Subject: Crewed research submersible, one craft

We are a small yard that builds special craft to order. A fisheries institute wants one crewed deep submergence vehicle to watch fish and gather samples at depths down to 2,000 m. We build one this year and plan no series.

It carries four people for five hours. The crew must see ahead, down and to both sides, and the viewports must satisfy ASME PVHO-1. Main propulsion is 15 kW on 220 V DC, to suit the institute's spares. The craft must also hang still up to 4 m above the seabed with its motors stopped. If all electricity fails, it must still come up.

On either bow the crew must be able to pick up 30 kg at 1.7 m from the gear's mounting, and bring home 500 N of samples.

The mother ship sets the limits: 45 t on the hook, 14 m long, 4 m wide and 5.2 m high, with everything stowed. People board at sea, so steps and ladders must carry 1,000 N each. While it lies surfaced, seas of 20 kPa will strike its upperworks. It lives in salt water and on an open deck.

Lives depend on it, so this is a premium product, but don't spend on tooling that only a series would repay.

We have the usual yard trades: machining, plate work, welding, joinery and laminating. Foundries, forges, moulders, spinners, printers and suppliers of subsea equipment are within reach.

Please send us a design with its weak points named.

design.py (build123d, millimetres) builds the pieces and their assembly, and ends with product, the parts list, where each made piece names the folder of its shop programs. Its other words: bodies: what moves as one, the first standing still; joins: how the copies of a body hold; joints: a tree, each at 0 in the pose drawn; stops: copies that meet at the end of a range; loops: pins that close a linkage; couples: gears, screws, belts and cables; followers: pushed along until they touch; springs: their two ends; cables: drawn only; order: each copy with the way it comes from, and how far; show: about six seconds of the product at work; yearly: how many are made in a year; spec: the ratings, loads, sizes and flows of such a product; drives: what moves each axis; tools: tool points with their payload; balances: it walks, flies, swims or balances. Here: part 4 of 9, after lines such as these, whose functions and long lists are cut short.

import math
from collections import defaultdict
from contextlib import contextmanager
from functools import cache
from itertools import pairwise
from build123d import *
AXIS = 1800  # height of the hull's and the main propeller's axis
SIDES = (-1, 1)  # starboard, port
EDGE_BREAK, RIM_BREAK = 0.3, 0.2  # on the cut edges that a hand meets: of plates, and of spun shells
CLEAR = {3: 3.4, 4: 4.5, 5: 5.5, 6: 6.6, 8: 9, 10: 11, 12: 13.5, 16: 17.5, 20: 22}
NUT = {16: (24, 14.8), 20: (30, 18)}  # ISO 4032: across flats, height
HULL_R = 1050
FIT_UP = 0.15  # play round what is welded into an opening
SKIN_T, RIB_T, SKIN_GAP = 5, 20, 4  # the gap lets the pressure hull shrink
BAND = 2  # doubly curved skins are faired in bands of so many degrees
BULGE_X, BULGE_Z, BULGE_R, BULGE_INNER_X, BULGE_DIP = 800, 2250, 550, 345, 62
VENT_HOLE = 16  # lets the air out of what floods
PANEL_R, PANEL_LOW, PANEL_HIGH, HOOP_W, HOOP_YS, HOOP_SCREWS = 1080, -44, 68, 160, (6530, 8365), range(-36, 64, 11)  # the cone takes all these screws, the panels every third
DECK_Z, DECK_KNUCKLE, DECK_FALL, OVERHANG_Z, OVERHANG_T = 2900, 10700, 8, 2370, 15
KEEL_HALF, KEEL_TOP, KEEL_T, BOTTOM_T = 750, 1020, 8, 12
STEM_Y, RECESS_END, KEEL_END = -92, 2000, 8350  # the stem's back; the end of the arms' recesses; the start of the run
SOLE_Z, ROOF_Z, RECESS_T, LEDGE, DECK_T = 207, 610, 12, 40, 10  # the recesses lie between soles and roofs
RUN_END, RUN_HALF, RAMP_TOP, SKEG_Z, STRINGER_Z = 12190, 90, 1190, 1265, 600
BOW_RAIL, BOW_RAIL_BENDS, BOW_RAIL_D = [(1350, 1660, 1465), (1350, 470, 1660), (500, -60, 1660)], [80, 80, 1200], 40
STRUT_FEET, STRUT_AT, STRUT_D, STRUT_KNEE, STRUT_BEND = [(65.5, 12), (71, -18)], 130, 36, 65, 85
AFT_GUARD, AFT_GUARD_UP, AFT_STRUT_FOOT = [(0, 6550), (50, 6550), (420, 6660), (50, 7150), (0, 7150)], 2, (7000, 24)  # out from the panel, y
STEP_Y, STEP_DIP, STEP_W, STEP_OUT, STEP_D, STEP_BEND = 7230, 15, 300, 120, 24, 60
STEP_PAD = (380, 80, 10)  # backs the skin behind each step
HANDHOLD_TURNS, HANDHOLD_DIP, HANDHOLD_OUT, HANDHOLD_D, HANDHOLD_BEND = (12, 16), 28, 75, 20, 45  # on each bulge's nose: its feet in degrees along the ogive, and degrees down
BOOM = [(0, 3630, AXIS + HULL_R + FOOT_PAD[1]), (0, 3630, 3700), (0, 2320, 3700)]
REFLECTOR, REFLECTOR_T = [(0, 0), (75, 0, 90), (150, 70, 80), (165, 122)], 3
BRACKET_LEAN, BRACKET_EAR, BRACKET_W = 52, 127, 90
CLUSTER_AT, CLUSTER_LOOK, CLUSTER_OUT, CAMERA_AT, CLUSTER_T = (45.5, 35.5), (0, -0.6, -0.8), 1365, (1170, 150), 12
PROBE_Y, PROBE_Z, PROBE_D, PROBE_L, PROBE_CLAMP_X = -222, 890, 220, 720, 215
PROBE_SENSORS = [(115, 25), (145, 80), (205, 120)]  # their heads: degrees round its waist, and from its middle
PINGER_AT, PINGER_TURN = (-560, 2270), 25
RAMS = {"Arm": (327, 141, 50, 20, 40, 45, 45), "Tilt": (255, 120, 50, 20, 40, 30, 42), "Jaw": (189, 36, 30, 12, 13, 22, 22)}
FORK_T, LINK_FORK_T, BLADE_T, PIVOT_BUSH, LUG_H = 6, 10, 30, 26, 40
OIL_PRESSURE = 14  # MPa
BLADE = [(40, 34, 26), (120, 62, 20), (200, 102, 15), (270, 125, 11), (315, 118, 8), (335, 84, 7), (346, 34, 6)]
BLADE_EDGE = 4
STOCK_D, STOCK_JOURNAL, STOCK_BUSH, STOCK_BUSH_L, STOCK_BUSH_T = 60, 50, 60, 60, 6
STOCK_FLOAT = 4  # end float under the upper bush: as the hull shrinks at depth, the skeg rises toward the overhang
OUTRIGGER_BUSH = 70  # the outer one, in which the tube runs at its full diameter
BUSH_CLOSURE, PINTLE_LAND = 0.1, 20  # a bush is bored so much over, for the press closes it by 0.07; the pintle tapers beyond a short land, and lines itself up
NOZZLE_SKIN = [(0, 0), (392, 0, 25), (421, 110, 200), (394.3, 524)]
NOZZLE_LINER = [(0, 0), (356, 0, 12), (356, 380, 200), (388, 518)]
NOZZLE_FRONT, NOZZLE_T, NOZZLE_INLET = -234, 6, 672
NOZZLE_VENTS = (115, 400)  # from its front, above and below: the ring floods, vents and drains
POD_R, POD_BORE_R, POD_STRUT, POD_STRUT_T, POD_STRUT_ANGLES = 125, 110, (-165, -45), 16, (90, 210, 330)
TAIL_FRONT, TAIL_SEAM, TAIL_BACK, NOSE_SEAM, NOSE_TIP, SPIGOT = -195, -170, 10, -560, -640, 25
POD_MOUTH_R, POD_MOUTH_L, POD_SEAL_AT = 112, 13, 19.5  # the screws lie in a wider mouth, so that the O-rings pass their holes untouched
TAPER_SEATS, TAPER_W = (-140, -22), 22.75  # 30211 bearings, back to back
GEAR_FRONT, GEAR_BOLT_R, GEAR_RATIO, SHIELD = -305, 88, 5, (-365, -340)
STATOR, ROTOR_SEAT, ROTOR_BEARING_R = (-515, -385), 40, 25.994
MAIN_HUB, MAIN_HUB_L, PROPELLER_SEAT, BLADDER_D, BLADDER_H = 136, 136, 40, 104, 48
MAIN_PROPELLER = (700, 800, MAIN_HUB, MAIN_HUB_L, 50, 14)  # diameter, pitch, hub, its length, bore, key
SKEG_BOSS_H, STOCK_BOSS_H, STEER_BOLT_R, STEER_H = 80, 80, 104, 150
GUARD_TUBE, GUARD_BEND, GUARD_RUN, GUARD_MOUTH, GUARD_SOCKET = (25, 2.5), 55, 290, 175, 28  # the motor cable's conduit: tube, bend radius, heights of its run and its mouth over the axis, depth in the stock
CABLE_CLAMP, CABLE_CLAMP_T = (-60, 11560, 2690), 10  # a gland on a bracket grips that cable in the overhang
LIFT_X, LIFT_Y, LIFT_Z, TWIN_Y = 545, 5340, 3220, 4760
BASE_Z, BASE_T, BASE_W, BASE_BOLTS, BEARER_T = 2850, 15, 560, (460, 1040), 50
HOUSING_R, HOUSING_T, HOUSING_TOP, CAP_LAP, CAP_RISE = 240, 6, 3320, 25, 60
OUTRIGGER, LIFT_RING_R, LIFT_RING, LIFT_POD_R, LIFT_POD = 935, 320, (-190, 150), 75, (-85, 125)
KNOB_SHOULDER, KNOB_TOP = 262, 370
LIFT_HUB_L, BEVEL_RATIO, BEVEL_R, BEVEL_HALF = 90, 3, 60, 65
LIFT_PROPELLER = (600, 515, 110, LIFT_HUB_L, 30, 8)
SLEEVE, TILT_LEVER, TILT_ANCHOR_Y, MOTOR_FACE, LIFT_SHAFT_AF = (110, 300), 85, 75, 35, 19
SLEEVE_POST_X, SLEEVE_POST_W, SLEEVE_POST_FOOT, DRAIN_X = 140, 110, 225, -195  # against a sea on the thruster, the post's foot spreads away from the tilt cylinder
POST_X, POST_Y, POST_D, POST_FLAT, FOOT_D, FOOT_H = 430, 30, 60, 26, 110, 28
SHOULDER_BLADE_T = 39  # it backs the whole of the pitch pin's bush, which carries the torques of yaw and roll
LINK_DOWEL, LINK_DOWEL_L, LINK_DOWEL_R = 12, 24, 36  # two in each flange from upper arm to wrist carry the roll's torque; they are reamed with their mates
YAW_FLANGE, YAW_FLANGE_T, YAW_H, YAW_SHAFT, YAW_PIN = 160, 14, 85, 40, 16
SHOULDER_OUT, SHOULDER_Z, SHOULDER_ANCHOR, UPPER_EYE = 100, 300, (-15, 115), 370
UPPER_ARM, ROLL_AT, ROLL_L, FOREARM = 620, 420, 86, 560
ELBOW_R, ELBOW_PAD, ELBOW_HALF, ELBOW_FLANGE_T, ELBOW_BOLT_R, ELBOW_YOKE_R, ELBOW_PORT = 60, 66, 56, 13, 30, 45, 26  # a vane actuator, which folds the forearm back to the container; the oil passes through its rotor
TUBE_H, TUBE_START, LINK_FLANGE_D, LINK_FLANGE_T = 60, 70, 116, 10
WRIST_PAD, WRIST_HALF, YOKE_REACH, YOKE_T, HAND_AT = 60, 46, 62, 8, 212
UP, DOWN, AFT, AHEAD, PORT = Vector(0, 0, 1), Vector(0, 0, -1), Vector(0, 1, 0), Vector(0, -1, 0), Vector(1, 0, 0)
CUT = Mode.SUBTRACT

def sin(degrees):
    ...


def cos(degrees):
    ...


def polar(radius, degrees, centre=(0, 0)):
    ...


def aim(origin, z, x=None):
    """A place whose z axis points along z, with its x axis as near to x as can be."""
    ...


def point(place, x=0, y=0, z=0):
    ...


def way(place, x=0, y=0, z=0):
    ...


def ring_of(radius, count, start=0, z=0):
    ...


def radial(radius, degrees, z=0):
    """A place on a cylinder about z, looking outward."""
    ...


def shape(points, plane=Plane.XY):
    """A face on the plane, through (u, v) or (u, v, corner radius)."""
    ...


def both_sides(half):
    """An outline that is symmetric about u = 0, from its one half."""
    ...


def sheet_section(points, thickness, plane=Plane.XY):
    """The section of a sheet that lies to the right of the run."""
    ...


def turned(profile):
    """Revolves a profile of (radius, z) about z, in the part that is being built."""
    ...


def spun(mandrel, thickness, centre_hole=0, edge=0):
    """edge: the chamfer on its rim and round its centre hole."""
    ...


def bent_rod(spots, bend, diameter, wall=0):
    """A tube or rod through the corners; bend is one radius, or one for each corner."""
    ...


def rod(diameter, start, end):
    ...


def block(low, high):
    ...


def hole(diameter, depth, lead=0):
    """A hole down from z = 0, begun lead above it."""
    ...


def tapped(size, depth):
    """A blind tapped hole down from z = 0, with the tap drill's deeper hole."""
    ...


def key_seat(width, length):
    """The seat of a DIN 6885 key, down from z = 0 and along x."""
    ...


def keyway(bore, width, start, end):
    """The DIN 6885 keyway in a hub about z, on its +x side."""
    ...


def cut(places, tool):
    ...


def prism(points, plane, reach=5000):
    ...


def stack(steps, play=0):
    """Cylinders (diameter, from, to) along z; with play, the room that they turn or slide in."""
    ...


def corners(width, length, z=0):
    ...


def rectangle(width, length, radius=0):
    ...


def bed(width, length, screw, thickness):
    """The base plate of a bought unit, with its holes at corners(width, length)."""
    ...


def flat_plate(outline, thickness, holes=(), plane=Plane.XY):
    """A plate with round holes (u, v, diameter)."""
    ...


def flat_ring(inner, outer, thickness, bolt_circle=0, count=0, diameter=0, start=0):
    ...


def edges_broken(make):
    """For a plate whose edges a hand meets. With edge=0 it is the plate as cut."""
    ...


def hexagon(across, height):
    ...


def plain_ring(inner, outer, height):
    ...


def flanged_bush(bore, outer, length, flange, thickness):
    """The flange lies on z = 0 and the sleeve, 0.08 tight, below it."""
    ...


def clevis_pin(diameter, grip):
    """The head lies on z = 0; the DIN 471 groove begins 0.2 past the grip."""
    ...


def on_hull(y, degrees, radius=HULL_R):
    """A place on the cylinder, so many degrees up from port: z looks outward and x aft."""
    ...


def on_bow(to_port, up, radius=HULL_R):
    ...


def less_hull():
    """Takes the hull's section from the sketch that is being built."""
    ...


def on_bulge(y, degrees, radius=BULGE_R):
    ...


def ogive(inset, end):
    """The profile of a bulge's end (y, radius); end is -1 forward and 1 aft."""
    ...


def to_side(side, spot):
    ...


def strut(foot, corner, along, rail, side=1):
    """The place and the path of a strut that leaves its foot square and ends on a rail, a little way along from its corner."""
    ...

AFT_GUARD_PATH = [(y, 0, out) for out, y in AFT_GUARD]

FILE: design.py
AFT_GUARD_CORNER = [point(on_hull(0, AFT_GUARD_UP, PANEL_R), *spot) for spot in AFT_GUARD_PATH[2:4]]
STRUTS = {
    "Upper bow strut": (on_bow(*STRUT_FEET[0], HULL_R * cos(BAND / 2)), BOW_RAIL[1], BOW_RAIL[0], BOW_RAIL_D),
    "Lower bow strut": (on_bow(*STRUT_FEET[1], HULL_R * cos(BAND / 2)), BOW_RAIL[1], BOW_RAIL[2], BOW_RAIL_D),
    "Aft strut": (on_hull(*AFT_STRUT_FOOT, PANEL_R), *AFT_GUARD_CORNER, STRUT_D),
}


def strut_path(name):
    return strut(*STRUTS[name])[1]


@cache
def make_upper_bow_strut():
    return bent_rod(strut_path("Upper bow strut"), STRUT_BEND, STRUT_D)


@cache
def make_lower_bow_strut():
    return bent_rod(strut_path("Lower bow strut"), STRUT_BEND, STRUT_D)


@cache
def make_aft_strut():
    return bent_rod(strut_path("Aft strut"), STRUT_BEND, STRUT_D)


@cache
def make_aft_guard():
    return bent_rod(AFT_GUARD_PATH, STRUT_BEND, STRUT_D)


STEP_PATH = both_sides([(STEP_W / 2, 0, 0), (STEP_W / 2, 0, STEP_OUT)])


@cache
def make_step():
    return bent_rod(STEP_PATH, STEP_BEND, STEP_D)


HANDHOLD_FEET = [ogive(0, -1)[turn // BAND] for turn in HANDHOLD_TURNS]
HANDHOLD_PATH = both_sides([(math.dist(*HANDHOLD_FEET) / 2, 0, z) for z in (0.2, HANDHOLD_OUT)])


@cache
def make_handhold():
    return bent_rod(HANDHOLD_PATH, HANDHOLD_BEND, HANDHOLD_D)


def handhold_place(side):
    aft, fore = (to_side(side, on_bulge(y, -HANDHOLD_DIP, radius).position) for y, radius in HANDHOLD_FEET)
    out, along = Vector(side * cos(HANDHOLD_DIP), 0, -sin(HANDHOLD_DIP)), (aft - fore).normalized()
    return aim((aft + fore) / 2, out - along * out.dot(along), along)


@edges_broken
def make_step_pad():
    return flat_plate(rectangle(*STEP_PAD[:2], 10), -STEP_PAD[2])


@cache
def make_boom():
    return bent_rod(BOOM, 80, BOW_RAIL_D, 5)


# Lamps
@cache
def make_reflector(edge=RIM_BREAK):
    with BuildPart() as reflector:
        spun(REFLECTOR, REFLECTOR_T, CLEAR[20], edge)
    return reflector.part


@cache
def make_lamp():
    with BuildPart() as lamp:
        turned([(0, -35), (10, -35), (10, 0), (34, 0), (34, 30), (42, 30), (42, 105, 42), (0, 105)])
    return lamp.part


BRACKET_BEND = Pos(-BRACKET_W / 2, 0, 0)
LAMP_SEAT = BRACKET_BEND * Rot(0, BRACKET_LEAN, 0) * Pos(-BRACKET_EAR, 0, KEEL_T)


@cache
def make_lamp_bracket():
    bend = (BRACKET_BEND.position.X, 0)
    with BuildPart() as bracket:
        extrude(sheet_section([(BRACKET_W / 2, 0), (*bend, 2 * KEEL_T), polar(BRACKET_EAR + 40, 180 - BRACKET_LEAN, bend)], KEEL_T, Plane.XZ), BRACKET_W / 2, both=True)
        cut([LAMP_SEAT], hole(CLEAR[20], KEEL_T))
    return bracket.part


def camera_screws():
    return ring_of(68, 3, 180)


@edges_broken
def make_cluster_plate():
    with BuildPart() as plate:
        with BuildSketch():
            add(shape([(HULL_R - 100, -120), (CLUSTER_OUT + 130, -110, 100), (CLUSTER_OUT + 130, 100, 100), (CAMERA_AT[0] + 60, CAMERA_AT[1] + 100, 60), (HULL_R - 100, CAMERA_AT[1] + 100)]))
            Circle(HULL_R, mode=CUT)
            with Locations((CLUSTER_OUT, 0)):
                Circle(CLEAR[20] / 2, mode=CUT)
            with Locations(CAMERA_AT):
                Circle(52, mode=CUT)
                with Locations(camera_screws()):
                    Circle(CLEAR[8] / 2, mode=CUT)
        extrude(amount=CLUSTER_T / 2, both=True)
    return plate.part


COWL_H, COWL_PORT, COWL_PORT_Z = 150, 50, 75


@cache
def make_lamp_cowl():
    with BuildPart() as cowl:
        turned([(0, 0), (108, 0), (110, 2), (110, COWL_H, 70), (0, COWL_H)])
        Hole(10)  # M20, for the studs of lamp and flash unit
        cut([radial(110, 180, COWL_PORT_Z)], hole(COWL_PORT, 220))  # the lamp's lead is plugged in through it
    return cowl.part


@cache
def make_flash_unit():
    with BuildPart() as unit:
        turned([(0, -30), (10, -30), (10, 0), (80, 0, 6), (80, 30), (72, 30), (72, 190), (80, 190), (80, 220, 12), (0, 220)])
    return unit.part


@cache
def make_camera():
    with BuildPart() as camera:
        turned([(0, -30), (42, -30), (42, -40), (50, -40), (50, 0), (88, 0, 3), (88, 30), (80, 30), (80, 230), (88, 230), (88, 260, 8), (0, 260)])
        cut([spot * Rot(180, 0, 0) for spot in camera_screws()], tapped(8, 16))
    return camera.part


@cache
def make_water_probe():
    r, half = PROBE_D / 2, PROBE_L / 2
    with BuildPart() as probe:
        turned([(0, -half), (r, -half, 45), (r, -150), (r - 8, -145), (r - 8, 145), (r, 150), (r, half, 45), (0, half)])
        with Locations([Pos(0, 0, z) * spot for z in (-half - 14, half) for spot in ring_of(45, 4, 45)]):
            add(hexagon(24, 14))
        with Locations([radial(r - 10, degrees, side * z) for degrees, z in PROBE_SENSORS for side in SIDES]):
            add(hexagon(20, 9))
    return probe.part


PROBE_SCREWS = [radial(PROBE_D / 2 + 20, a) for a in (145, 215)]


@cache
def make_probe_clamp():
    r, foot = PROBE_D / 2 + 20, STEM_Y - KEEL_T - PROBE_Y
    with BuildPart() as clamp:
        with BuildSketch():
            Circle(r)
            Rectangle(foot, 2 * r, align=(Align.MIN, Align.CENTER))
            add(shape([(foot, -r), (r + 1, -r), (r + 1, r), (foot, r)]), mode=CUT)
            Circle(PROBE_D / 2 + 0.2, mode=CUT)
        extrude(amount=RIB_T / 2, both=True)
        cut(PROBE_SCREWS, hole(10, 22))
    return clamp.part


PINGER, PINGER_Z = Pos(*PINGER_AT, BULGE_Z + BULGE_R) * Rot(0, 0, -PINGER_TURN), 125


@cache
def make_pinger_bracket():
    return flat_plate(both_sides([(90, 0), (50, PINGER_Z + 50, 30)]), -DECK_T, [(0, PINGER_Z, CLEAR[20])], Plane.XZ)


def fit_lamp(seat, plate, nut="Nut M20", height=NUT[20][1]):
    """A reflector and its lamp on the front of a plate, and what holds the lamp's stud behind it."""
    put("Reflector", seat * Pos(0, 0, REFLECTOR_T), way(seat, z=300))
    put("Lamp", seat * Pos(0, 0, REFLECTOR_T), way(seat, z=300))
    put(nut, seat * Pos(0, 0, -plate) * Rot(180, 0, 0), [way(seat, z=-30), way(seat, x=-500)] if nut == "Nut M20" else way(seat, z=-30))
    LAMP_STUDS.append(seat * Pos(0, 0, -plate - height) * Rot(180, 0, 0))
# Fork-ended cylinders: the pin lies along y, and the rod points to +z
def ram_fork(kind, neck):
    _, _, _, pin, gap, _, _ = RAMS[kind]
    half = gap / 2 + FORK_T
    extrude(shape(both_sides([(pin, 0), (0.7 * pin, neck + math.copysign(8, neck))]), Plane.XZ), half, both=True)
    add(rod(2 * pin, (0, -half, 0), (0, half, 0)))
    add([block((-50, -gap / 2, -abs(neck)), (50, gap / 2, abs(neck))), rod(pin, (0, -half, 0), (0, half, 0))], mode=CUT)


def forked_barrel(kind):
    closed, stroke, barrel, pin, _, neck, rod_neck = RAMS[kind]
    with BuildPart() as part:
        ram_fork(kind, neck)
        turned([(0, neck + 2), (barrel / 2, neck + 2, 3), (barrel / 2, closed - rod_neck - 10, 3), (0, closed - rod_neck - 10)])
        add(stack([(barrel - 9.9, neck + 8, neck + 24 + stroke), (pin + 0.1, neck + 8, closed)]), mode=CUT)
    return part.part


def forked_rod(kind):
    closed, _, barrel, pin, _, neck, rod_neck = RAMS[kind]
    with BuildPart() as part:
        ram_fork(kind, -rod_neck)
        add(stack([(barrel - 10, neck + 8 - closed, neck + 24 - closed), (pin, neck + 8 - closed, -rod_neck)]))
    return part.part


@cache
def make_arm_cylinder():
    return forked_barrel("Arm")


@cache
def make_arm_rod():
    return forked_rod("Arm")


@cache
def make_tilt_cylinder():
    return forked_barrel("Tilt")


@cache
def make_tilt_rod():
    return forked_rod("Tilt")


@cache
def make_jaw_cylinder():
    return forked_barrel("Jaw")


@cache
def make_jaw_rod():
    return forked_rod("Jaw")


FORK_GAP = RAMS["Arm"][4]
PINS = {20: ("Fork pin", 20, FORK_GAP + 2 * FORK_T), 12: ("Jaw pin", 12, RAMS["Jaw"][4] + 2 * FORK_T)}
LINK_PIN = ("Link pin", 20, FORK_GAP + 2 * LINK_FORK_T)


@cache
def make_link_pin():
    return clevis_pin(*LINK_PIN[1:])


@cache
def make_fork_pin():
    return clevis_pin(*PINS[20][1:])


@cache
def make_jaw_pin():
    return clevis_pin(*PINS[12][1:])


PIVOT_BUSH_L = FORK_GAP - 0.4


@cache
def make_pivot_bush():
    r, half = PIVOT_BUSH / 2 + 0.035, PIVOT_BUSH_L / 2
    with BuildPart() as bush:
        turned([(10.03, -half), (r - 0.5, -half), (r, 0.5 - half), (r, half - 0.5), (r - 0.5, half), (10.03, half)])  # pressed in, its bore closes to 20
    return bush.part


def blade(outline, eyes, thickness=BLADE_T, bore=PIVOT_BUSH):
    """A plate in x and z with eyes (x, z, radius), each bored for its bush or pin."""
    with BuildPart() as plate:
        with BuildSketch(Plane.XZ):
            add(shape(outline))
            for x, z, radius in eyes:
                with Locations((x, z)):
                    Circle(radius)
                    Circle(bore / 2, mode=CUT)
        extrude(amount=thickness / 2, both=True)
    return plate.part


@cache
def make_ram_lug():
    return blade(both_sides([(36, -LUG_H), (20, 0)]), [(0, 0, 23)])


def across(frame, x=0, z=0):
    """The place of a pin or bush that lies along the frame's y."""
    return frame * aim((x, 0, z), AFT)


def bush_in(piece, place):
    put("Pivot bush", place, way(place, z=50), press=piece)


def hang_ram(name, kind, on, moves, pivot, base, eye, come, speed, **words):
    """A cylinder from base to eye, and the hinge at pivot that it turns. Its ends are the hinge's stops."""
    closed, stroke, barrel, pin, *_ = RAMS[kind]
    axis, anchor, lever, line = way(pivot, z=1), base.position - pivot.position, eye.position - pivot.position, eye.position - base.position
    unit = put_unit([(f"{kind} {piece}", aim(spot.position, line, axis.cross(line)), f"{name} {piece}") for piece, spot in (("cylinder", base), ("rod", eye))], come)
    for piece, spot in (("cylinder", base), ("rod", eye)):
        with body(f"{name} {piece}"):
            pin_through(*PINS[pin], spot)
    now, a, b = anchor.get_signed_angle(lever, axis), anchor.length, lever.length
    ends = sorted(math.copysign(math.degrees(math.acos((a * a + b * b - length**2) / (2 * a * b))), now) - now for length in (closed, closed + stroke))
    swings = [line.get_signed_angle(lever.rotate(Axis((0, 0, 0), axis), ends[0] + (ends[1] - ends[0]) * k / 20) - anchor, axis) for k in range(21)]
    travel = [round(length - line.length, 2) for length in (closed, closed + stroke)]
    joint(name, "hinge", on, moves, pivot.position, axis, [math.trunc(10 * end) / 10 for end in ends], **words)
    joint(f"{name} swing", "hinge", on, f"{name} cylinder", base.position, axis, (round(min(swings), 1), round(max(swings), 1)))
    joint(f"{name} stroke", "slide", f"{name} cylinder", f"{name} rod", base.position, line.normalized(), travel)
    LOOPS.append({"between": [f"{name} rod", moves], "at": tuple(eye.position), "axis": tuple(axis)})
    STOPS.extend({"joint": f"{name} stroke", "at": at, "between": unit} for at in travel)
    force = OIL_PRESSURE * math.pi * ((barrel - 10) ** 2 - pin**2) / 4  # pulling
    drive(name, unit, round(0.65 * force * min(a, b) / 1000), round(force * min(a, b) / 1000), speed, brake=True)


@cache
def make_stock_bush():
    return flanged_bush(STOCK_JOURNAL + BUSH_CLOSURE, STOCK_BUSH, STOCK_BUSH_L, STOCK_BUSH + 20, STOCK_BUSH_T)


@cache
def make_outrigger_bush():
    return flanged_bush(STOCK_D + BUSH_CLOSURE, OUTRIGGER_BUSH, STOCK_BUSH_L, STOCK_BUSH + 20, STOCK_BUSH_T)


# Propellers
def blade_sections(diameter, pitch, floor=None):
    """The sections of one blade; with floor, those of the room under it, down to that height."""
    sections = []
    for r, half, thickness in ([size * diameter / 700 for size in row] for row in BLADE):
        rise = half * min(pitch / (2 * math.pi * r), 1)
        under = [(r, -half, -rise - BLADE_EDGE / 2), (r, -half / 3, -rise / 3 - thickness / 2), (r, half / 3, rise / 3 - thickness / 2), (r, half, rise - BLADE_EDGE / 2)]
        over = [(x, -y, -z) for x, y, z in under]
        sections.append(Wire.make_polygon([*under, *over] if floor is None else [(r, -half, floor), (r, half, floor), *over]))
    return sections


def propeller_casting(diameter, pitch, hub, length, floor=None):
    with BuildPart() as casting:
        add(rod(hub, (0, 0, -length / 2 if floor is None else floor), (0, 0, length / 2)))
        with PolarLocations(0, 4, 45):
            add(Solid.make_loft(blade_sections(diameter, pitch, floor), True))
    return casting.part


def propeller(diameter, pitch, hub, length, bore, key):
    with BuildPart() as wheel:
        add(propeller_casting(diameter, pitch, hub, length))
        Hole(bore / 2)
        add(keyway(bore, key, -length, length), mode=CUT)
    return wheel.part

# Nozzle and steering
def stock_holes(front):
    return [radial(300, a, -front) for a in (90, -90)]


@cache
def make_nozzle_skin(edge=RIM_BREAK):
    with BuildPart() as ring:
        spun(NOZZLE_SKIN, NOZZLE_T, NOZZLE_INLET, edge)
        cut(stock_holes(NOZZLE_FRONT), hole(STOCK_D, 0, 150))
        cut([spot for z in NOZZLE_VENTS for spot in stock_holes(-z)], hole(VENT_HOLE, 0, 150))
    return ring.part


@cache
def make_nozzle_liner(edge=RIM_BREAK):
    with BuildPart() as ring:
        spun(NOZZLE_LINER, NOZZLE_T, NOZZLE_INLET, edge)
        cut(stock_holes(NOZZLE_FRONT + NOZZLE_T), hole(STOCK_D, 0, 150))
    return ring.part


DUCT_R = NOZZLE_LINER[1][0]


@cache
def make_pod_strut():
    tip = DUCT_R - 0.1
    return flat_plate([(POD_R, POD_STRUT[0]), (tip, POD_STRUT[0]), (tip, POD_STRUT[1]), (POD_R, POD_STRUT[1])], POD_STRUT_T, plane=Plane.XZ.offset(-POD_STRUT_T / 2))


STOCK_SHOULDER = OVERHANG_Z + OVERHANG_T - STOCK_BUSH_T - STOCK_FLOAT - AXIS
STOCK_COLLAR = OVERHANG_Z - 5.5 - AXIS
STEER_Z = OVERHANG_Z + OVERHANG_T + STOCK_BOSS_H - AXIS
STOCK_KEY = (radial(STOCK_JOURNAL / 2, 0, STEER_Z + STEER_H / 2), 14, 140)


@cache
def make_stock():
    r, journal, top = STOCK_D / 2 - 0.05, STOCK_JOURNAL / 2 - 0.03, STEER_Z + STEER_H
    mouth = GUARD_TUBE[0] / 2 + FIT_UP
    with BuildPart() as stock:
        turned([(12, DUCT_R + 1 + GUARD_SOCKET), (mouth, DUCT_R + 1 + GUARD_SOCKET), (mouth, DUCT_R + 1), (r, DUCT_R + 1), (r, 427), (70, 427), (70, STOCK_COLLAR), (38, STOCK_COLLAR), (38, STOCK_SHOULDER), (journal, STOCK_SHOULDER), (journal, top - 1), (journal - 1, top), (15, top), (12, top - 3)])
        cut([STOCK_KEY[0]], key_seat(*STOCK_KEY[1:]))
    return stock.part


@cache
def make_pintle():
    r, journal, seat = STOCK_D / 2 - 0.05, STOCK_JOURNAL / 2 - 0.03, AXIS - SKEG_Z - SKEG_BOSS_H - STOCK_BUSH_T
    with BuildPart() as pintle:
        turned([(0, DUCT_R + 1), (r, DUCT_R + 1), (r, 426), (55, 426), (55, seat), (journal, seat), (journal, seat + STOCK_BUSH_T + PINTLE_LAND), (journal - 0.5, seat + STOCK_BUSH_L + 4), (journal - 2, seat + STOCK_BUSH_L + 6), (0, seat + STOCK_BUSH_L + 6)])
    return pintle.part


@cache
def make_skeg_boss():
    with BuildPart() as boss:
        turned([(STOCK_BUSH / 2, 0), (90, 0), (90, 10), (55, SKEG_BOSS_H), (STOCK_BUSH / 2 + 0.5, SKEG_BOSS_H), (STOCK_BUSH / 2, SKEG_BOSS_H - 0.5)])
    return boss.part


def steer_screws(z):
    return ring_of(STEER_BOLT_R, 4, 45, z)


@cache
def make_stock_boss():
    with BuildPart() as boss:
        turned([(STOCK_BUSH / 2, 0.5), (STOCK_BUSH / 2 + 0.5, 0), (120, 0), (120, STOCK_BOSS_H), (STOCK_BUSH / 2, STOCK_BOSS_H)])
        cut(steer_screws(STOCK_BOSS_H), tapped(12, 28))
    return boss.part


STEER_HUB = [(80, 0.05, STEER_H), (130, 25, STEER_H - 25)]


@cache
def make_steering_actuator():
    with BuildPart() as case:
        turned([(0, 0), (120, 0), (120, 16), (90, 16), (90, STEER_H, 8), (0, STEER_H)])
        add(stack(STEER_HUB, 0.05), mode=CUT)
        cut(steer_screws(16), hole(CLEAR[12], 16))
    return case.part


@cache
def make_steering_hub():
    with BuildPart() as hub:
        add(stack(STEER_HUB))
        Hole(STOCK_JOURNAL / 2)
        add(keyway(STOCK_JOURNAL, STOCK_KEY[1], 0, STEER_H), mode=CUT)
    return hub.part


# Motor pod
def seam_screws(z, radius=POD_R):
    return [radial(radius, a, z) for a in range(0, 360, 90)]


def spigot(seam, towards):
    """The run of a spigot from its seam to its end, with the groove of its 4 mm O-ring."""
    step, r, (start, end) = POD_MOUTH_R - 0.04, POD_BORE_R - 0.04, (POD_SEAL_AT + 2.5 * side for side in SIDES)
    return [(radius, seam + towards * z) for radius, z in ((step, 0), (step, POD_MOUTH_L), (r, POD_MOUTH_L), (r, start), (r - 3.1, start), (r - 3.1, end), (r, end), (r, SPIGOT - 1), (r - 1, SPIGOT))]


def pod_mouth(seam, towards):
    """The housing's bore from its seam inward, with the O-ring's lead-in."""
    return [(radius, seam + towards * z) for radius, z in ((POD_R, 0), (POD_MOUTH_R + 0.5, 0), (POD_MOUTH_R, 0.5), (POD_MOUTH_R, POD_MOUTH_L), (POD_BORE_R, POD_MOUTH_L + 4))]


def cover_bolts(z):
    return ring_of(66, 4, 45, z)


def gear_bolts(z):
    return [spot * Rot(180, 0, 0) for spot in ring_of(GEAR_BOLT_R, 4, 45, z)]


@cache
def make_pod_tail():
    seat = 49.985
    bore = [(50.5, TAIL_FRONT), (seat, TAIL_FRONT + 0.5), (seat, TAPER_SEATS[0]), (45, TAPER_SEATS[0]), (45, TAPER_SEATS[1]), (seat, TAPER_SEATS[1]), (seat, TAIL_BACK - 0.5), (50.5, TAIL_BACK)]
    with BuildPart() as tail:
        turned([*bore, (82, TAIL_BACK), (POD_R, POD_STRUT[1] + 5), (POD_R, TAIL_SEAM), *spigot(TAIL_SEAM, -1)])
        cut([*cover_bolts(TAIL_BACK), *gear_bolts(TAIL_FRONT)], tapped(8, 22))
        cut(seam_screws(TAIL_SEAM - 8, POD_MOUTH_R), tapped(8, 15))
    return tail.part


@cache
def make_seal_cover():
    with BuildPart() as cover:
        turned([(36, -8), (49.4, -8), (49.95, -7.4), (49.95, -5.7), (48.45, -5.7), (48.45, -3), (49.95, -3), (49.95, 0), (82, 0), (78, 14), (28.5, 14), (28.5, 8), (36, 8)])
        cut(cover_bolts(14), hole(CLEAR[8], 14))
    return cover.part


@cache
def make_shaft_seal():
    return plain_ring(55, 72.04, 8)


@cache
def make_taper_bearing_cup():
    with BuildPart() as cup:
        turned([(43, 0), (50, 0), (50, 18), (47.5, 18)])
    return cup.part


@cache
def make_taper_bearing_cone():
    with BuildPart() as cone:
        turned([(27.5, 1.75), (43.4, 1.75), (47.46, 18), (38, TAPER_W), (27.5, TAPER_W)])
    return cone.part


@cache
def make_lock_nut():
    with BuildPart() as nut:
        turned([(27.5, 0), (33.5, 0), (37.5, 2), (37.5, 14), (27.5, 14)])
        with PolarLocations(37.5, 4):
            Box(6, 7, 30, mode=CUT)
    return nut.part


NUT_FACE, COLLAR_FACE = TAPER_SEATS[0] - TAPER_W, TAPER_SEATS[1] + TAPER_W

SHAFT_FRONT, SHAFT_END = -252, PROPELLER_SEAT + MAIN_HUB_L - 2
SHAFT_THREAD = (NUT_FACE - 17, NUT_FACE + 1)
SHAFT_KEYS = [(radial(22.5, 0, -218), 14, 56), (radial(25, 0, PROPELLER_SEAT + MAIN_HUB_L / 2), 14, 110)]


@cache
def make_propeller_shaft():
    start, end = SHAFT_THREAD
    with BuildPart() as shaft:
        front = [(0, SHAFT_FRONT), (21.5, SHAFT_FRONT), (22.51, SHAFT_FRONT + 1), (22.51, start), (26.3, start), (27.5, start + 1.2), (27.5, end), (26, end), (26, end + 4), (27.51, end + 4)]
        turned([*front, (27.51, COLLAR_FACE), (34, COLLAR_FACE), (34, TAIL_BACK - 2), (27.5, TAIL_BACK - 2), (27.5, PROPELLER_SEAT), (24.96, PROPELLER_SEAT), (24.96, SHAFT_END - 1), (24, SHAFT_END), (0, SHAFT_END)])
        for place, width, length in SHAFT_KEYS:
            cut([place], key_seat(width, length))
        cut([Pos(0, 0, SHAFT_END)], tapped(16, 32))
    return shaft.part


@cache
def make_main_propeller():
    return propeller(*MAIN_PROPELLER)


@cache
def make_propeller_cap():
    r = MAIN_HUB / 2
    with BuildPart() as cap:
        turned([(CLEAR[16] / 2, 0), (r, 0), (r - 6, 50, 36), (14, 50), (14, 30), (CLEAR[16] / 2, 30)])
    return cap.part


CARRIER = [(70, SHAFT_FRONT - 3, TAIL_FRONT + 10), (150, GEAR_FRONT + 22, TAIL_FRONT - 15)]
SUN = [(44, GEAR_FRONT, SHAFT_FRONT - 4), (56, GEAR_FRONT + 20, SHAFT_FRONT - 4)]


@cache
def make_gearbox_case():
    with BuildPart() as case:
        turned([(0, GEAR_FRONT), (100, GEAR_FRONT, 3), (100, TAIL_FRONT), (49.95, TAIL_FRONT), (49.95, TAIL_FRONT + 6), (0, TAIL_FRONT + 6)])
        add(stack([*CARRIER, *SUN, (40, GEAR_FRONT, TAIL_FRONT)], 0.05), mode=CUT)
        cut(gear_bolts(GEAR_FRONT), hole(CLEAR[8], TAIL_FRONT - GEAR_FRONT))
    return case.part


def keyed_hub(steps, bore, key, room=()):
    with BuildPart() as hub:
        add(stack(steps))
        add([*stack([(bore, *steps[0][1:])]), keyway(bore, key, *steps[0][1:]), *stack(room, 0.5)], mode=CUT)
    return hub.part


@cache
def make_gearbox_carrier():
    return keyed_hub(CARRIER, 45, 14, [(SUN[1][0], GEAR_FRONT, SHAFT_FRONT - 3.5)])


@cache
def make_gearbox_sun():
    return keyed_hub(SUN, 24, 8)


GLAND_Z = (SHIELD[1] + GEAR_FRONT) / 2  # the cable opens into a chamber between the motor's shield and the gearbox
GLAND_FLAT = (POD_R - 2, GLAND_Z - 21, GLAND_Z + 21)  # the flat that its gland seals on: height, from, to
POD_GLAND = radial(GLAND_FLAT[0], 0, GLAND_Z)
CONDUIT_PATH = [(0, 0, DUCT_R + 1 + GUARD_SOCKET), (0, 0, GUARD_RUN), (0, GLAND_Z, GUARD_RUN), (0, GLAND_Z, GUARD_MOUTH)]


@cache
def make_cable_conduit():
    """It shuts the motor's cable in, from the stock to just above the pod's gland."""
    return bent_rod(CONDUIT_PATH, GUARD_BEND, *GUARD_TUBE)


@cache
def make_cable_bracket():
    return flat_plate(both_sides([(40, OVERHANG_Z + OVERHANG_T - CABLE_CLAMP[2]), (30, 30, 25)]), CABLE_CLAMP_T, [(0, 0, 25)], Plane.XZ.offset(-CABLE_CLAMP_T))


@cache
def make_motor_housing():
    r = POD_BORE_R
    with BuildPart() as housing:
        front = [*pod_mouth(NOSE_SEAM, 1), (r, STATOR[1]), (r - 6, STATOR[1]), (r - 6, SHIELD[0]), (ROTOR_BEARING_R, SHIELD[0]), (ROTOR_BEARING_R, SHIELD[0] + 15), (22, SHIELD[0] + 15)]
        turned([*front, (22, SHIELD[1]), (r, SHIELD[1]), *pod_mouth(TAIL_SEAM, -1)[::-1]])
        height, start, end = GLAND_FLAT
        add(block((height, -POD_R, start), (POD_R, POD_R, end)), mode=CUT)
        cut([*seam_screws(TAIL_SEAM - 8), *seam_screws(NOSE_SEAM + 8)], hole(CLEAR[8], 17))
        cut([POD_GLAND], hole(25, 18))
        cut(ring_of(80, 2, 0, SHIELD[1]), hole(22, SHIELD[1] - SHIELD[0]))  # for the leads and the oil
    return housing.part


@cache
def make_main_stator():
    with BuildPart() as stator:
        turned([(71, STATOR[0]), (76, STATOR[0]), (76, STATOR[0] - 16, 5), (100, STATOR[0] - 16, 5), (100, STATOR[0]), (POD_BORE_R + 0.045, STATOR[0]), (POD_BORE_R + 0.045, STATOR[1]), (100, STATOR[1]), (100, STATOR[1] + 16, 5), (76, STATOR[1] + 16, 5), (76, STATOR[1]), (71, STATOR[1])])
    return stator.part


@cache
def make_main_rotor():
    return plain_ring(ROTOR_SEAT, 140, STATOR[1] - STATOR[0] - 10)


NOSE_BEARING = NOSE_SEAM + SPIGOT - 15
ROTOR_KEY = (radial(12, 0, GEAR_FRONT + 24), 8, 32)


@cache
def make_rotor_shaft():
    steps = [(12.506, NOSE_BEARING), (16, NOSE_BEARING + 15), (ROTOR_SEAT / 2 + 0.03, STATOR[0] + 3), (25, STATOR[1] - 5), (16, STATOR[1] + 5), (12.506, SHIELD[0]), (12.01, SHIELD[1]), (0, SHAFT_FRONT - 8)]
    with BuildPart() as shaft:
        turned([(0, steps[0][1]), *[(r, z) for (r, start), (_, end) in pairwise(steps) for z in (start, end)], steps[-1]])
        cut([ROTOR_KEY[0]], key_seat(*ROTOR_KEY[1:]))
    return shaft.part


@cache
def make_rotor_bearing_outer():
    return plain_ring(33.7, 52, 15)


@cache
def make_rotor_bearing_inner():
    return plain_ring(25, 33.6, 15)


@cache
def make_tachometer():
    return plain_ring(26, 43.9, 20)


BLADDER_SEAT = NOSE_TIP + BLADDER_H + 2


@cache
def make_pod_bladder():
    """It keeps the pod's oil a little above the sea's pressure; the pod is filled through its port."""
    with BuildPart() as bladder:
        turned([(0, -25), (12.5, -25), (12.5, 0), (BLADDER_D / 2, 0), (BLADDER_D / 2, BLADDER_H - 3, 3), (0, BLADDER_H)])
        cut([Pos(0, 0, BLADDER_H - 12)], hexagon(14, 12))
    return bladder.part


@cache
def make_pod_nose():
    with BuildPart() as nose:
        pocket = [(ROTOR_BEARING_R, NOSE_BEARING + 15), (ROTOR_BEARING_R, NOSE_BEARING - 0.3), (22, NOSE_BEARING - 0.3), (22, NOSE_BEARING - 5), (12.8, NOSE_BEARING - 5), (12.5, NOSE_BEARING - 5.3)]
        recess = [(12.5, BLADDER_SEAT + 0.3), (12.8, BLADDER_SEAT), (BLADDER_D / 2 + 2, BLADDER_SEAT), (BLADDER_D / 2 + 2, NOSE_TIP)]
        turned([*recess, (POD_R, NOSE_TIP, 68), (POD_R, NOSE_SEAM), *spigot(NOSE_SEAM, 1), *pocket])
        cut(seam_screws(NOSE_SEAM + 8, POD_MOUTH_R), tapped(8, 15))
    return nose.part
# Vertical units
BASE_Y, BASE_TOP = (LIFT_Y + TWIN_Y) / 2, BASE_Z + BASE_T - LIFT_Z
STAND_SCREWS = [(-30, side * 95) for side in SIDES]
LEVER_X = SLEEVE[0] - STOCK_BUSH_T - BLADE_T / 2 - 0.2
INNER_BUSH_END = SLEEVE[0] + STOCK_BUSH_L


@cache
def make_housing_bearer():
    tip, under = LIFT_X + BASE_W / 2, BULGE_Z + BULGE_R + 5
    with BuildPart() as bearer:
        with BuildSketch(Plane.XZ):
            add(shape([(160, BASE_Z), (160, under), (tip, under), (tip, BASE_Z)]))
            less_hull()
        extrude(amount=BEARER_T / 2, both=True)
        cut([Pos(LIFT_X + side * BASE_BOLTS[0] / 2, 0, BASE_Z) for side in SIDES], tapped(16, 29))
    return bearer.part


def compensator_screws(z):
    return [Pos(0, TWIN_Y - BASE_Y, 0) * spot for spot in corners(280, 280, z)]


@edges_broken
def make_housing_base():
    holes = [(spot.position.X, spot.position.Y, size) for spots, size in ((corners(*BASE_BOLTS), CLEAR[16]), (compensator_screws(0), 10), ([Pos(DRAIN_X, y - BASE_Y) for y in (LIFT_Y, TWIN_Y)], 40)) for spot in spots]
    return flat_plate(rectangle(BASE_W, LIFT_Y - TWIN_Y + BASE_W, 50), BASE_T, [*holes, *[(x, y + LIFT_Y - BASE_Y, 10) for x, y in STAND_SCREWS]], Plane.XY.offset(-BASE_T / 2))


def cap_screws(radius):
    return [radial(radius, a, HOUSING_TOP - LIFT_Z - CAP_LAP / 2) for a in range(45, 360, 90)]


SLEEVE_OPENING = STOCK_BUSH + 20 + 2 * FIT_UP
HOUSING_GLANDS = [radial(HOUSING_R, a, BASE_TOP + up) for a, up in ((165, 70), (180, 110), (195, 70))]  # one for each line


def housing_drum(sleeve):
    with BuildPart() as drum:
        with Locations((0, 0, BASE_TOP)):
            add(flat_ring(2 * (HOUSING_R - HOUSING_T), 2 * HOUSING_R, HOUSING_TOP - BASE_Z - BASE_T))
        cut(cap_screws(HOUSING_R), hole(6, 10))
        cut(HOUSING_GLANDS, hole(25, 10))
        if sleeve:
            cut([radial(HOUSING_R, 0, 0)], hole(SLEEVE_OPENING, 2 * HOUSING_T, 1))
    return drum.part


@cache
def make_motor_drum():
    return housing_drum(True)


@cache
def make_compensator_drum():
    return housing_drum(False)


HOUSING_CAP = Pos(0, 0, HOUSING_TOP - LIFT_Z + CAP_RISE) * Rot(180, 0, 0)
CAP_MANDREL = [(0, 0), (100, 0, 200), (HOUSING_R + 0.2, 24, 40), (HOUSING_R + 0.2, CAP_RISE + CAP_LAP)]


@cache
def make_housing_cap():
    with BuildPart() as cap:
        spun(CAP_MANDREL, 4, VENT_HOLE)
        cut([HOUSING_CAP.inverse() * spot for spot in cap_screws(HOUSING_R)], hole(CLEAR[6], 2, 6))
    return cap.part


@cache
def make_oil_compensator():
    with BuildPart() as unit:
        bed(280, 280, 10, 10)
        turned([(0, 0), (165, 0), (165, 190), (178, 190), (178, 215), (165, 215), (165, 365), (130, 400), (0, 400)])
    return unit.part


@cache
def make_outrigger_sleeve():
    r, wide, step = STOCK_BUSH / 2, OUTRIGGER_BUSH / 2, INNER_BUSH_END - 1
    with BuildPart() as sleeve:
        turned([(r + 0.5, SLEEVE[0]), (r + 10, SLEEVE[0]), (r + 10, SLEEVE[1]), (wide + 0.5, SLEEVE[1]), (wide, SLEEVE[1] - 0.5), (wide, step), (r, step), (r, SLEEVE[0] + 0.5)])
    return sleeve.part


@cache
def make_sleeve_post():
    half = SLEEVE_POST_W / 2
    return flat_plate([(half, BASE_TOP), (half, half, half - 5), (-half, half, half - 5), (half - SLEEVE_POST_FOOT, BASE_TOP)], BOTTOM_T, [(0, 0, STOCK_BUSH + 20 + 2 * FIT_UP)], Plane.YZ)


ALONG_OUTRIGGER = aim((0, 0, 0), PORT, AFT)
LEVER_PINS = [radial(40, a, LEVER_X) for a in (90, 180, 270)]


@cache
def make_outrigger():
    """The inner bush lies between its shoulder and the tilt lever, and locates it both ways."""
    r, start, shoulder, outside, end = STOCK_D / 2, LEVER_X - BLADE_T / 2, INNER_BUSH_END + 0.2, SLEEVE[1] + STOCK_BUSH_T + 2, OUTRIGGER - BEVEL_R - 1
    inner, outer = (size / 2 - 0.03 for size in (STOCK_JOURNAL, STOCK_D))  # its journals
    with BuildPart() as tube:
        turned([(14, start), (inner - 1, start), (inner, start + 1), (inner, shoulder), (outer - 0.5, shoulder), (outer, shoulder + 0.5), (outer, outside), (r, outside + 1), (r, end), (14, end)])
        cut(LEVER_PINS, hole(12, 30))
    return tube.part


@cache
def make_tilt_lever():
    with BuildPart() as lever:
        with BuildSketch(Plane.XY.offset(LEVER_X)):
            Circle(40)
            Rectangle(TILT_LEVER, 36, align=(Align.MIN, Align.CENTER))
            Circle(STOCK_JOURNAL / 2, mode=CUT)
            with Locations((TILT_LEVER, 0)):
                Circle(22)
                Circle(PIVOT_BUSH / 2, mode=CUT)
        extrude(amount=BLADE_T / 2, both=True)
        cut(LEVER_PINS, hole(12, 20))
    return lever.part


def motor_screws(z):
    return ring_of(55, 4, 45, z)


@cache
def make_motor_stand():
    with BuildPart() as stand:
        extrude(sheet_section([(MOTOR_FACE + DECK_T, 80), (MOTOR_FACE + DECK_T, BASE_TOP, 3 * DECK_T), (-60, BASE_TOP)], DECK_T, Plane.XZ), 112, both=True)
        cut([ALONG_OUTRIGGER * spot for spot in motor_screws(MOTOR_FACE + DECK_T)], hole(CLEAR[8], DECK_T))
        cut([ALONG_OUTRIGGER * Pos(0, 0, MOTOR_FACE + DECK_T)], hole(50, DECK_T))
        cut([Pos(*spot, BASE_TOP + DECK_T) for spot in STAND_SCREWS], hole(CLEAR[10], DECK_T))
    return stand.part


LIFT_ROTOR = [(40, -185, 0), (88, -160, -50)]


@cache
def make_lift_motor():
    with BuildPart() as motor:
        turned([(0, 0), (75, 0), (75, -200, 15), (0, -200)])
        add(stack(LIFT_ROTOR, 0.05), mode=CUT)
        cut(motor_screws(0), tapped(8, 16))
    return motor.part


def hexagon_hub(steps, depth):
    with BuildPart() as hub:
        add(stack(steps))
        cut([Pos(0, 0, steps[0][2] - depth)], hexagon(LIFT_SHAFT_AF, depth))
    return hub.part


@cache
def make_lift_rotor():
    return hexagon_hub(LIFT_ROTOR, 36)


LIFT_SHAFT = (MOTOR_FACE - 35, OUTRIGGER - BEVEL_R + 32)


@cache
def make_lift_shaft():
    with BuildPart() as shaft:
        add(hexagon(LIFT_SHAFT_AF, LIFT_SHAFT[1] - LIFT_SHAFT[0]))
    return shaft.part


@edges_broken
def make_lift_ring():
    with BuildPart() as ring:
        with Locations((0, 0, LIFT_RING[0])):
            add(flat_ring(2 * (LIFT_RING_R - HOUSING_T), 2 * LIFT_RING_R, LIFT_RING[1] - LIFT_RING[0]))
        cut([radial(LIFT_RING_R, 180)], hole(STOCK_D, 12))
    return ring.part


@cache
def make_lift_gusset():
    tip = LIFT_RING_R - HOUSING_T - 0.1
    return flat_plate([(LIFT_POD_R, 50), (tip, 50), (tip, LIFT_RING[1]), (LIFT_POD_R + 2, KNOB_SHOULDER - 4), (LIFT_POD_R + 2, LIFT_POD[1] - 2), (LIFT_POD_R, LIFT_POD[1] - 4)], DECK_T, plane=Plane.XZ.offset(-DECK_T / 2))


def bevel_screws(z):
    return [spot * Rot(180, 0, 0) for spot in ring_of(42, 4, 45, z)]


def knob_screws(radius):
    return [radial(radius, a, LIFT_POD[1] - 10) for a in (60, 180, 300)]


@cache
def make_lift_pod():
    with BuildPart() as pod:
        turned([(20, LIFT_POD[0]), (LIFT_POD_R, LIFT_POD[0], 16), (LIFT_POD_R, LIFT_POD[1]), (BEVEL_R + 1, LIFT_POD[1]), (BEVEL_R, LIFT_POD[1] - 2), (BEVEL_R, -BEVEL_HALF), (20, -BEVEL_HALF)])
        cut([radial(LIFT_POD_R, 180)], hole(STOCK_D, 30))
        cut(bevel_screws(LIFT_POD[0]), hole(CLEAR[6], 20))
        cut(knob_screws(LIFT_POD_R), hole(CLEAR[8], 17))
    return pod.part


@cache
def make_pod_knob():
    seam, r = LIFT_POD[1], BEVEL_R - 0.04
    with BuildPart() as knob:
        turned([(0, seam - 22), (r - 1, seam - 22), (r, seam - 21), (r, seam), (LIFT_POD_R, seam), (LIFT_POD_R, KNOB_SHOULDER + 4), (58, KNOB_SHOULDER + 20), (58, KNOB_TOP, 50), (0, KNOB_TOP)])
        cut(knob_screws(BEVEL_R), tapped(8, 14))
    return knob.part


PROPELLER_TOP = LIFT_POD[0] - 10
BEVEL_END = PROPELLER_TOP - LIFT_HUB_L + 1
BEVEL_OUTPUT = [(30, BEVEL_END, 50), (36, PROPELLER_TOP, -40), (96, -50, -32)]
BEVEL_INPUT = [(36, 16, BEVEL_R - 4), (46, 20, 32)]
BEVEL_KEY = (radial(15, 0, PROPELLER_TOP - LIFT_HUB_L / 2), 8, 63)
INBOARD = aim((0, 0, 0), -PORT, AFT)


@cache
def make_bevel_gearbox():
    with BuildPart() as case:
        Cylinder(BEVEL_R - 0.05, 2 * BEVEL_HALF)
        add(stack(BEVEL_OUTPUT, 0.05), mode=CUT)
        cut([INBOARD], stack([*BEVEL_INPUT, (36, 0, BEVEL_R)], 0.05))
        cut(bevel_screws(-BEVEL_HALF), hole(6, 13))
    return case.part


@cache
def make_bevel_pinion():
    return hexagon_hub(BEVEL_INPUT, 28)


@cache
def make_bevel_wheel():
    with BuildPart() as shaft:
        add(stack(BEVEL_OUTPUT))
        cut([BEVEL_KEY[0]], key_seat(*BEVEL_KEY[1:]))
        cut([aim((0, 0, BEVEL_END), DOWN)], tapped(12, 26))
    return shaft.part


@cache
def make_lift_propeller():
    return propeller(*LIFT_PROPELLER)
# Manipulators
def foot_screws(z=0):
    return ring_of(FOOT_D / 2 - 11, 4, 45, z)


def yaw_screws(z=0):
    return ring_of(YAW_FLANGE / 2 - 12, 4, 45, z)


@cache
def make_arm_foot():
    with BuildPart() as foot:
        turned([(20, 0), (FOOT_D / 2, 0), (FOOT_D / 2, 10), (34, 10), (34, FOOT_H), (20.5, FOOT_H), (20, FOOT_H - 0.5)])
        cut(foot_screws(10), hole(CLEAR[8], 10))
    return foot.part


POST_TOP, POST_PIN_Z = ROOF_Z - YAW_H - 2, ROOF_Z - YAW_H - 24
POST_FLAT_Z = (SHOULDER_Z - 45, SHOULDER_Z + SHOULDER_ANCHOR[1] + 22)


@cache
def make_arm_post():
    r, seat = POST_D / 2, SOLE_Z + FOOT_H
    with BuildPart() as post:
        turned([(0, SOLE_Z + 2), (19, SOLE_Z + 2), (19.97, SOLE_Z + 3), (19.97, seat), (r, seat), (r, POST_TOP), (YAW_SHAFT / 2 + 0.5, POST_TOP), (YAW_SHAFT / 2, POST_TOP - 0.5), (YAW_SHAFT / 2, POST_TOP - 44), (0, POST_TOP - 44)])
        add(block((POST_FLAT, -r, POST_FLAT_Z[0]), (r, r, POST_FLAT_Z[1])), mode=CUT)
        cut([aim((0, 0, POST_PIN_Z), AFT)], hole(YAW_PIN, r, r))
    return post.part


YAW_ROTOR = [(YAW_SHAFT - 0.04, -YAW_H - 44, -20), (84, -YAW_H + 18, -20)]


@cache
def make_yaw_actuator():
    with BuildPart() as case:
        turned([(0, 0), (YAW_FLANGE / 2, 0), (YAW_FLANGE / 2, -YAW_FLANGE_T), (57, -YAW_FLANGE_T), (57, -YAW_H, 8), (0, -YAW_H)])
        add(stack(YAW_ROTOR, 0.05), mode=CUT)
        cut(yaw_screws(), hole(CLEAR[10], YAW_FLANGE_T))
    return case.part


@cache
def make_yaw_rotor():
    with BuildPart() as rotor:
        add(stack(YAW_ROTOR))
        cut([aim((0, 0, POST_PIN_Z - ROOF_Z), AFT)], hole(YAW_PIN, 30, 30))
    return rotor.part


@cache
def make_shoulder_blade():
    (x, z), back, (low, high) = SHOULDER_ANCHOR, POST_FLAT - SHOULDER_OUT, (z - SHOULDER_Z + trim for z, trim in zip(POST_FLAT_Z, (1, -1)))
    return blade([(back, low), (0, -26), (-6, 24), (-30, 50, 20), (x, z), (x, high - 2), (back, high)], [(0, 0, 28), (x, z, 22)], SHOULDER_BLADE_T)


@cache
def make_fork_plate():
    return blade([(0, -28), (TUBE_START + 40, -26), (TUBE_START + 100, -10, 8), (TUBE_START + 100, 10, 8), (TUBE_START + 40, 26), (0, 28)], [(0, 0, 32)], LINK_FORK_T, 20)


def link_tube(start, end):
    with BuildPart() as tube:
        with BuildSketch(Plane.YZ.offset(start)):
            RectangleRounded(FORK_GAP, TUBE_H, 5)
            RectangleRounded(FORK_GAP - 6, TUBE_H - 6, 2, mode=CUT)
        extrude(amount=end - LINK_FLANGE_T - start)
    return tube.part


@cache
def make_upper_arm_tube():
    return link_tube(TUBE_START, ROLL_AT)


@cache
def make_forearm_tube():
    start, end = ELBOW_PAD + LINK_FLANGE_T, FOREARM - WRIST_PAD
    with BuildPart() as tube:
        add(link_tube(start, end))
        cut([Pos(x, 0, 0) for x in (start + 30, end - LINK_FLANGE_T - 30)], hole(8, TUBE_H, TUBE_H))  # it floods and drains
    return tube.part


def link_screws(z=0):
    return corners(80, 46, z)


def link_dowels(z=0):
    return ring_of(LINK_DOWEL_R, 2, z=z)


def dowel_seat():
    """In an actuator's pad, for what stands out of a link's flange."""
    return hole(LINK_DOWEL, LINK_DOWEL_L - LINK_FLANGE_T + 1)


def dowel_flange(face, mates):
    """The dowels go in along the z of face, where their outer ends lie; each is pressed into its pair of mates."""
    for spot, pair in zip(link_dowels(-LINK_DOWEL_L), mates):
        put("Dowel 12x24", face * spot, way(face, z=LINK_DOWEL_L + 5), press=pair)


def end_on(frame, x, towards=1):
    """A place on a link's axis whose z points to the hand, or back; its x is the link's y."""
    return frame * aim((x, 0, 0), PORT * towards, AFT)


@cache
def make_link_flange():
    return flat_plate(rectangle(100, 84, 22), LINK_FLANGE_T, [*holes_at(link_screws(), CLEAR[8]), *holes_at(link_dowels(), LINK_DOWEL)])


ROLL_FLANGE_T = 12
ROLL_ROTOR = [(50, 30, ROLL_L - ROLL_FLANGE_T), (70, 26, ROLL_L - 28), (LINK_FLANGE_D - 8, ROLL_L - ROLL_FLANGE_T, ROLL_L)]


@cache
def make_roll_actuator():
    with BuildPart() as case:
        turned([(0, 0), (LINK_FLANGE_D / 2 - 4, 0, 2), (LINK_FLANGE_D / 2 - 4, ROLL_L - 13, 2), (0, ROLL_L - 13)])
        add(stack(ROLL_ROTOR, 0.05), mode=CUT)
        cut([spot * Rot(180, 0, 0) for spot in link_screws()], tapped(8, 12))
        cut([spot * Rot(180, 0, 0) for spot in link_dowels()], dowel_seat())
    return case.part


@cache
def make_roll_rotor():
    with BuildPart() as rotor:
        add(stack(ROLL_ROTOR))
        cut(link_screws(ROLL_L), hole(8, 12))
        cut(link_dowels(ROLL_L), hole(LINK_DOWEL, ROLL_FLANGE_T))
    return rotor.part


ELBOW_ROTOR = [(44, -ELBOW_HALF, ELBOW_HALF), (100, -30, 30), (84, ELBOW_HALF - ELBOW_FLANGE_T, ELBOW_HALF), (84, -ELBOW_HALF, ELBOW_FLANGE_T - ELBOW_HALF)]
ELBOW_REACH = UPPER_ARM - ROLL_AT - ROLL_L - YOKE_T


def elbow_holes(z, turns=range(45, 360, 45)):
    """In both flanges of the elbow's rotor: seven screws, whose grip carries 1,150 N m in all, and a dowel in the eighth place."""
    return [Rot(over, 0, 0) * Pos(*polar(ELBOW_BOLT_R, turn), z) for over in (0, 180) for turn in turns]


def elbow_dowels(z):
    return elbow_holes(z, [0])


def elbow_face(x):
    """Along the link, at x from the elbow's axis, which is z."""
    return aim((x, 0, 0), PORT, UP)


def elbow_screws(x):
    return [elbow_face(x) * spot for spot in link_screws()]


@cache
def make_elbow_actuator():
    with BuildPart() as case:
        Cylinder(ELBOW_R, 2 * (ELBOW_HALF - ELBOW_FLANGE_T - 1))
        extrude(shape([(ELBOW_PAD - 20, -42), (ELBOW_PAD, -42), (ELBOW_PAD, 42), (ELBOW_PAD - 20, 42)]), 50, both=True)
        add(stack(ELBOW_ROTOR, 0.05), mode=CUT)
        cut(elbow_screws(ELBOW_PAD), tapped(8, 12))
        cut([elbow_face(ELBOW_PAD) * spot for spot in link_dowels()], dowel_seat())
    return case.part


@cache
def make_elbow_rotor():
    with BuildPart() as rotor:
        add(stack(ELBOW_ROTOR))
        cut(elbow_holes(ELBOW_HALF), hole(8, ELBOW_FLANGE_T))
        cut(elbow_dowels(ELBOW_HALF), hole(6, ELBOW_FLANGE_T))
    return rotor.part


@cache
def make_elbow_cheek():
    """Two are welded into a yoke, which is too deep for the brake in one piece."""
    r, outside = ELBOW_YOKE_R, ELBOW_HALF + YOKE_T
    with BuildPart() as cheek_plate:
        extrude(sheet_section([(r + 2, ELBOW_HALF), (-ELBOW_REACH, ELBOW_HALF, YOKE_T), (-ELBOW_REACH, 0)], YOKE_T, Plane.XZ), r, both=True)
        add(prism([(r, -r, r), (r, r, r), (-UPPER_ARM, r), (-UPPER_ARM, -r)], Plane.XY), mode=Mode.INTERSECT)
        cut([spot for spot in (*elbow_holes(outside), *elbow_screws(-ELBOW_REACH)) if spot.position.Z > 0], hole(CLEAR[8], YOKE_T))
        cut(elbow_dowels(outside)[:1], hole(6, YOKE_T))
        cut([elbow_face(-ELBOW_REACH) * link_dowels()[0]], hole(LINK_DOWEL, YOKE_T))
        cut([Pos(0, 0, outside)], hole(ELBOW_PORT, YOKE_T))
    return cheek_plate.part


WRIST_ROTOR = [(36, -WRIST_HALF, WRIST_HALF), (64, -24, 24), (72, WRIST_HALF - 9, WRIST_HALF), (72, -WRIST_HALF, 9 - WRIST_HALF)]


def small_screws(z=0):
    return ring_of(27, 4, 45, z)


def pad_screws():
    return [end_on(Pos(), -WRIST_PAD, -1) * spot for spot in link_screws()]


def yoke_screws(z):
    return [Rot(turn, 0, 0) * spot for turn in (0, 180) for spot in small_screws(z)]


def yoke_dowels(z):
    return [Rot(turn, 0, 0) * Pos(-27, 0, z) for turn in (0, 180)]
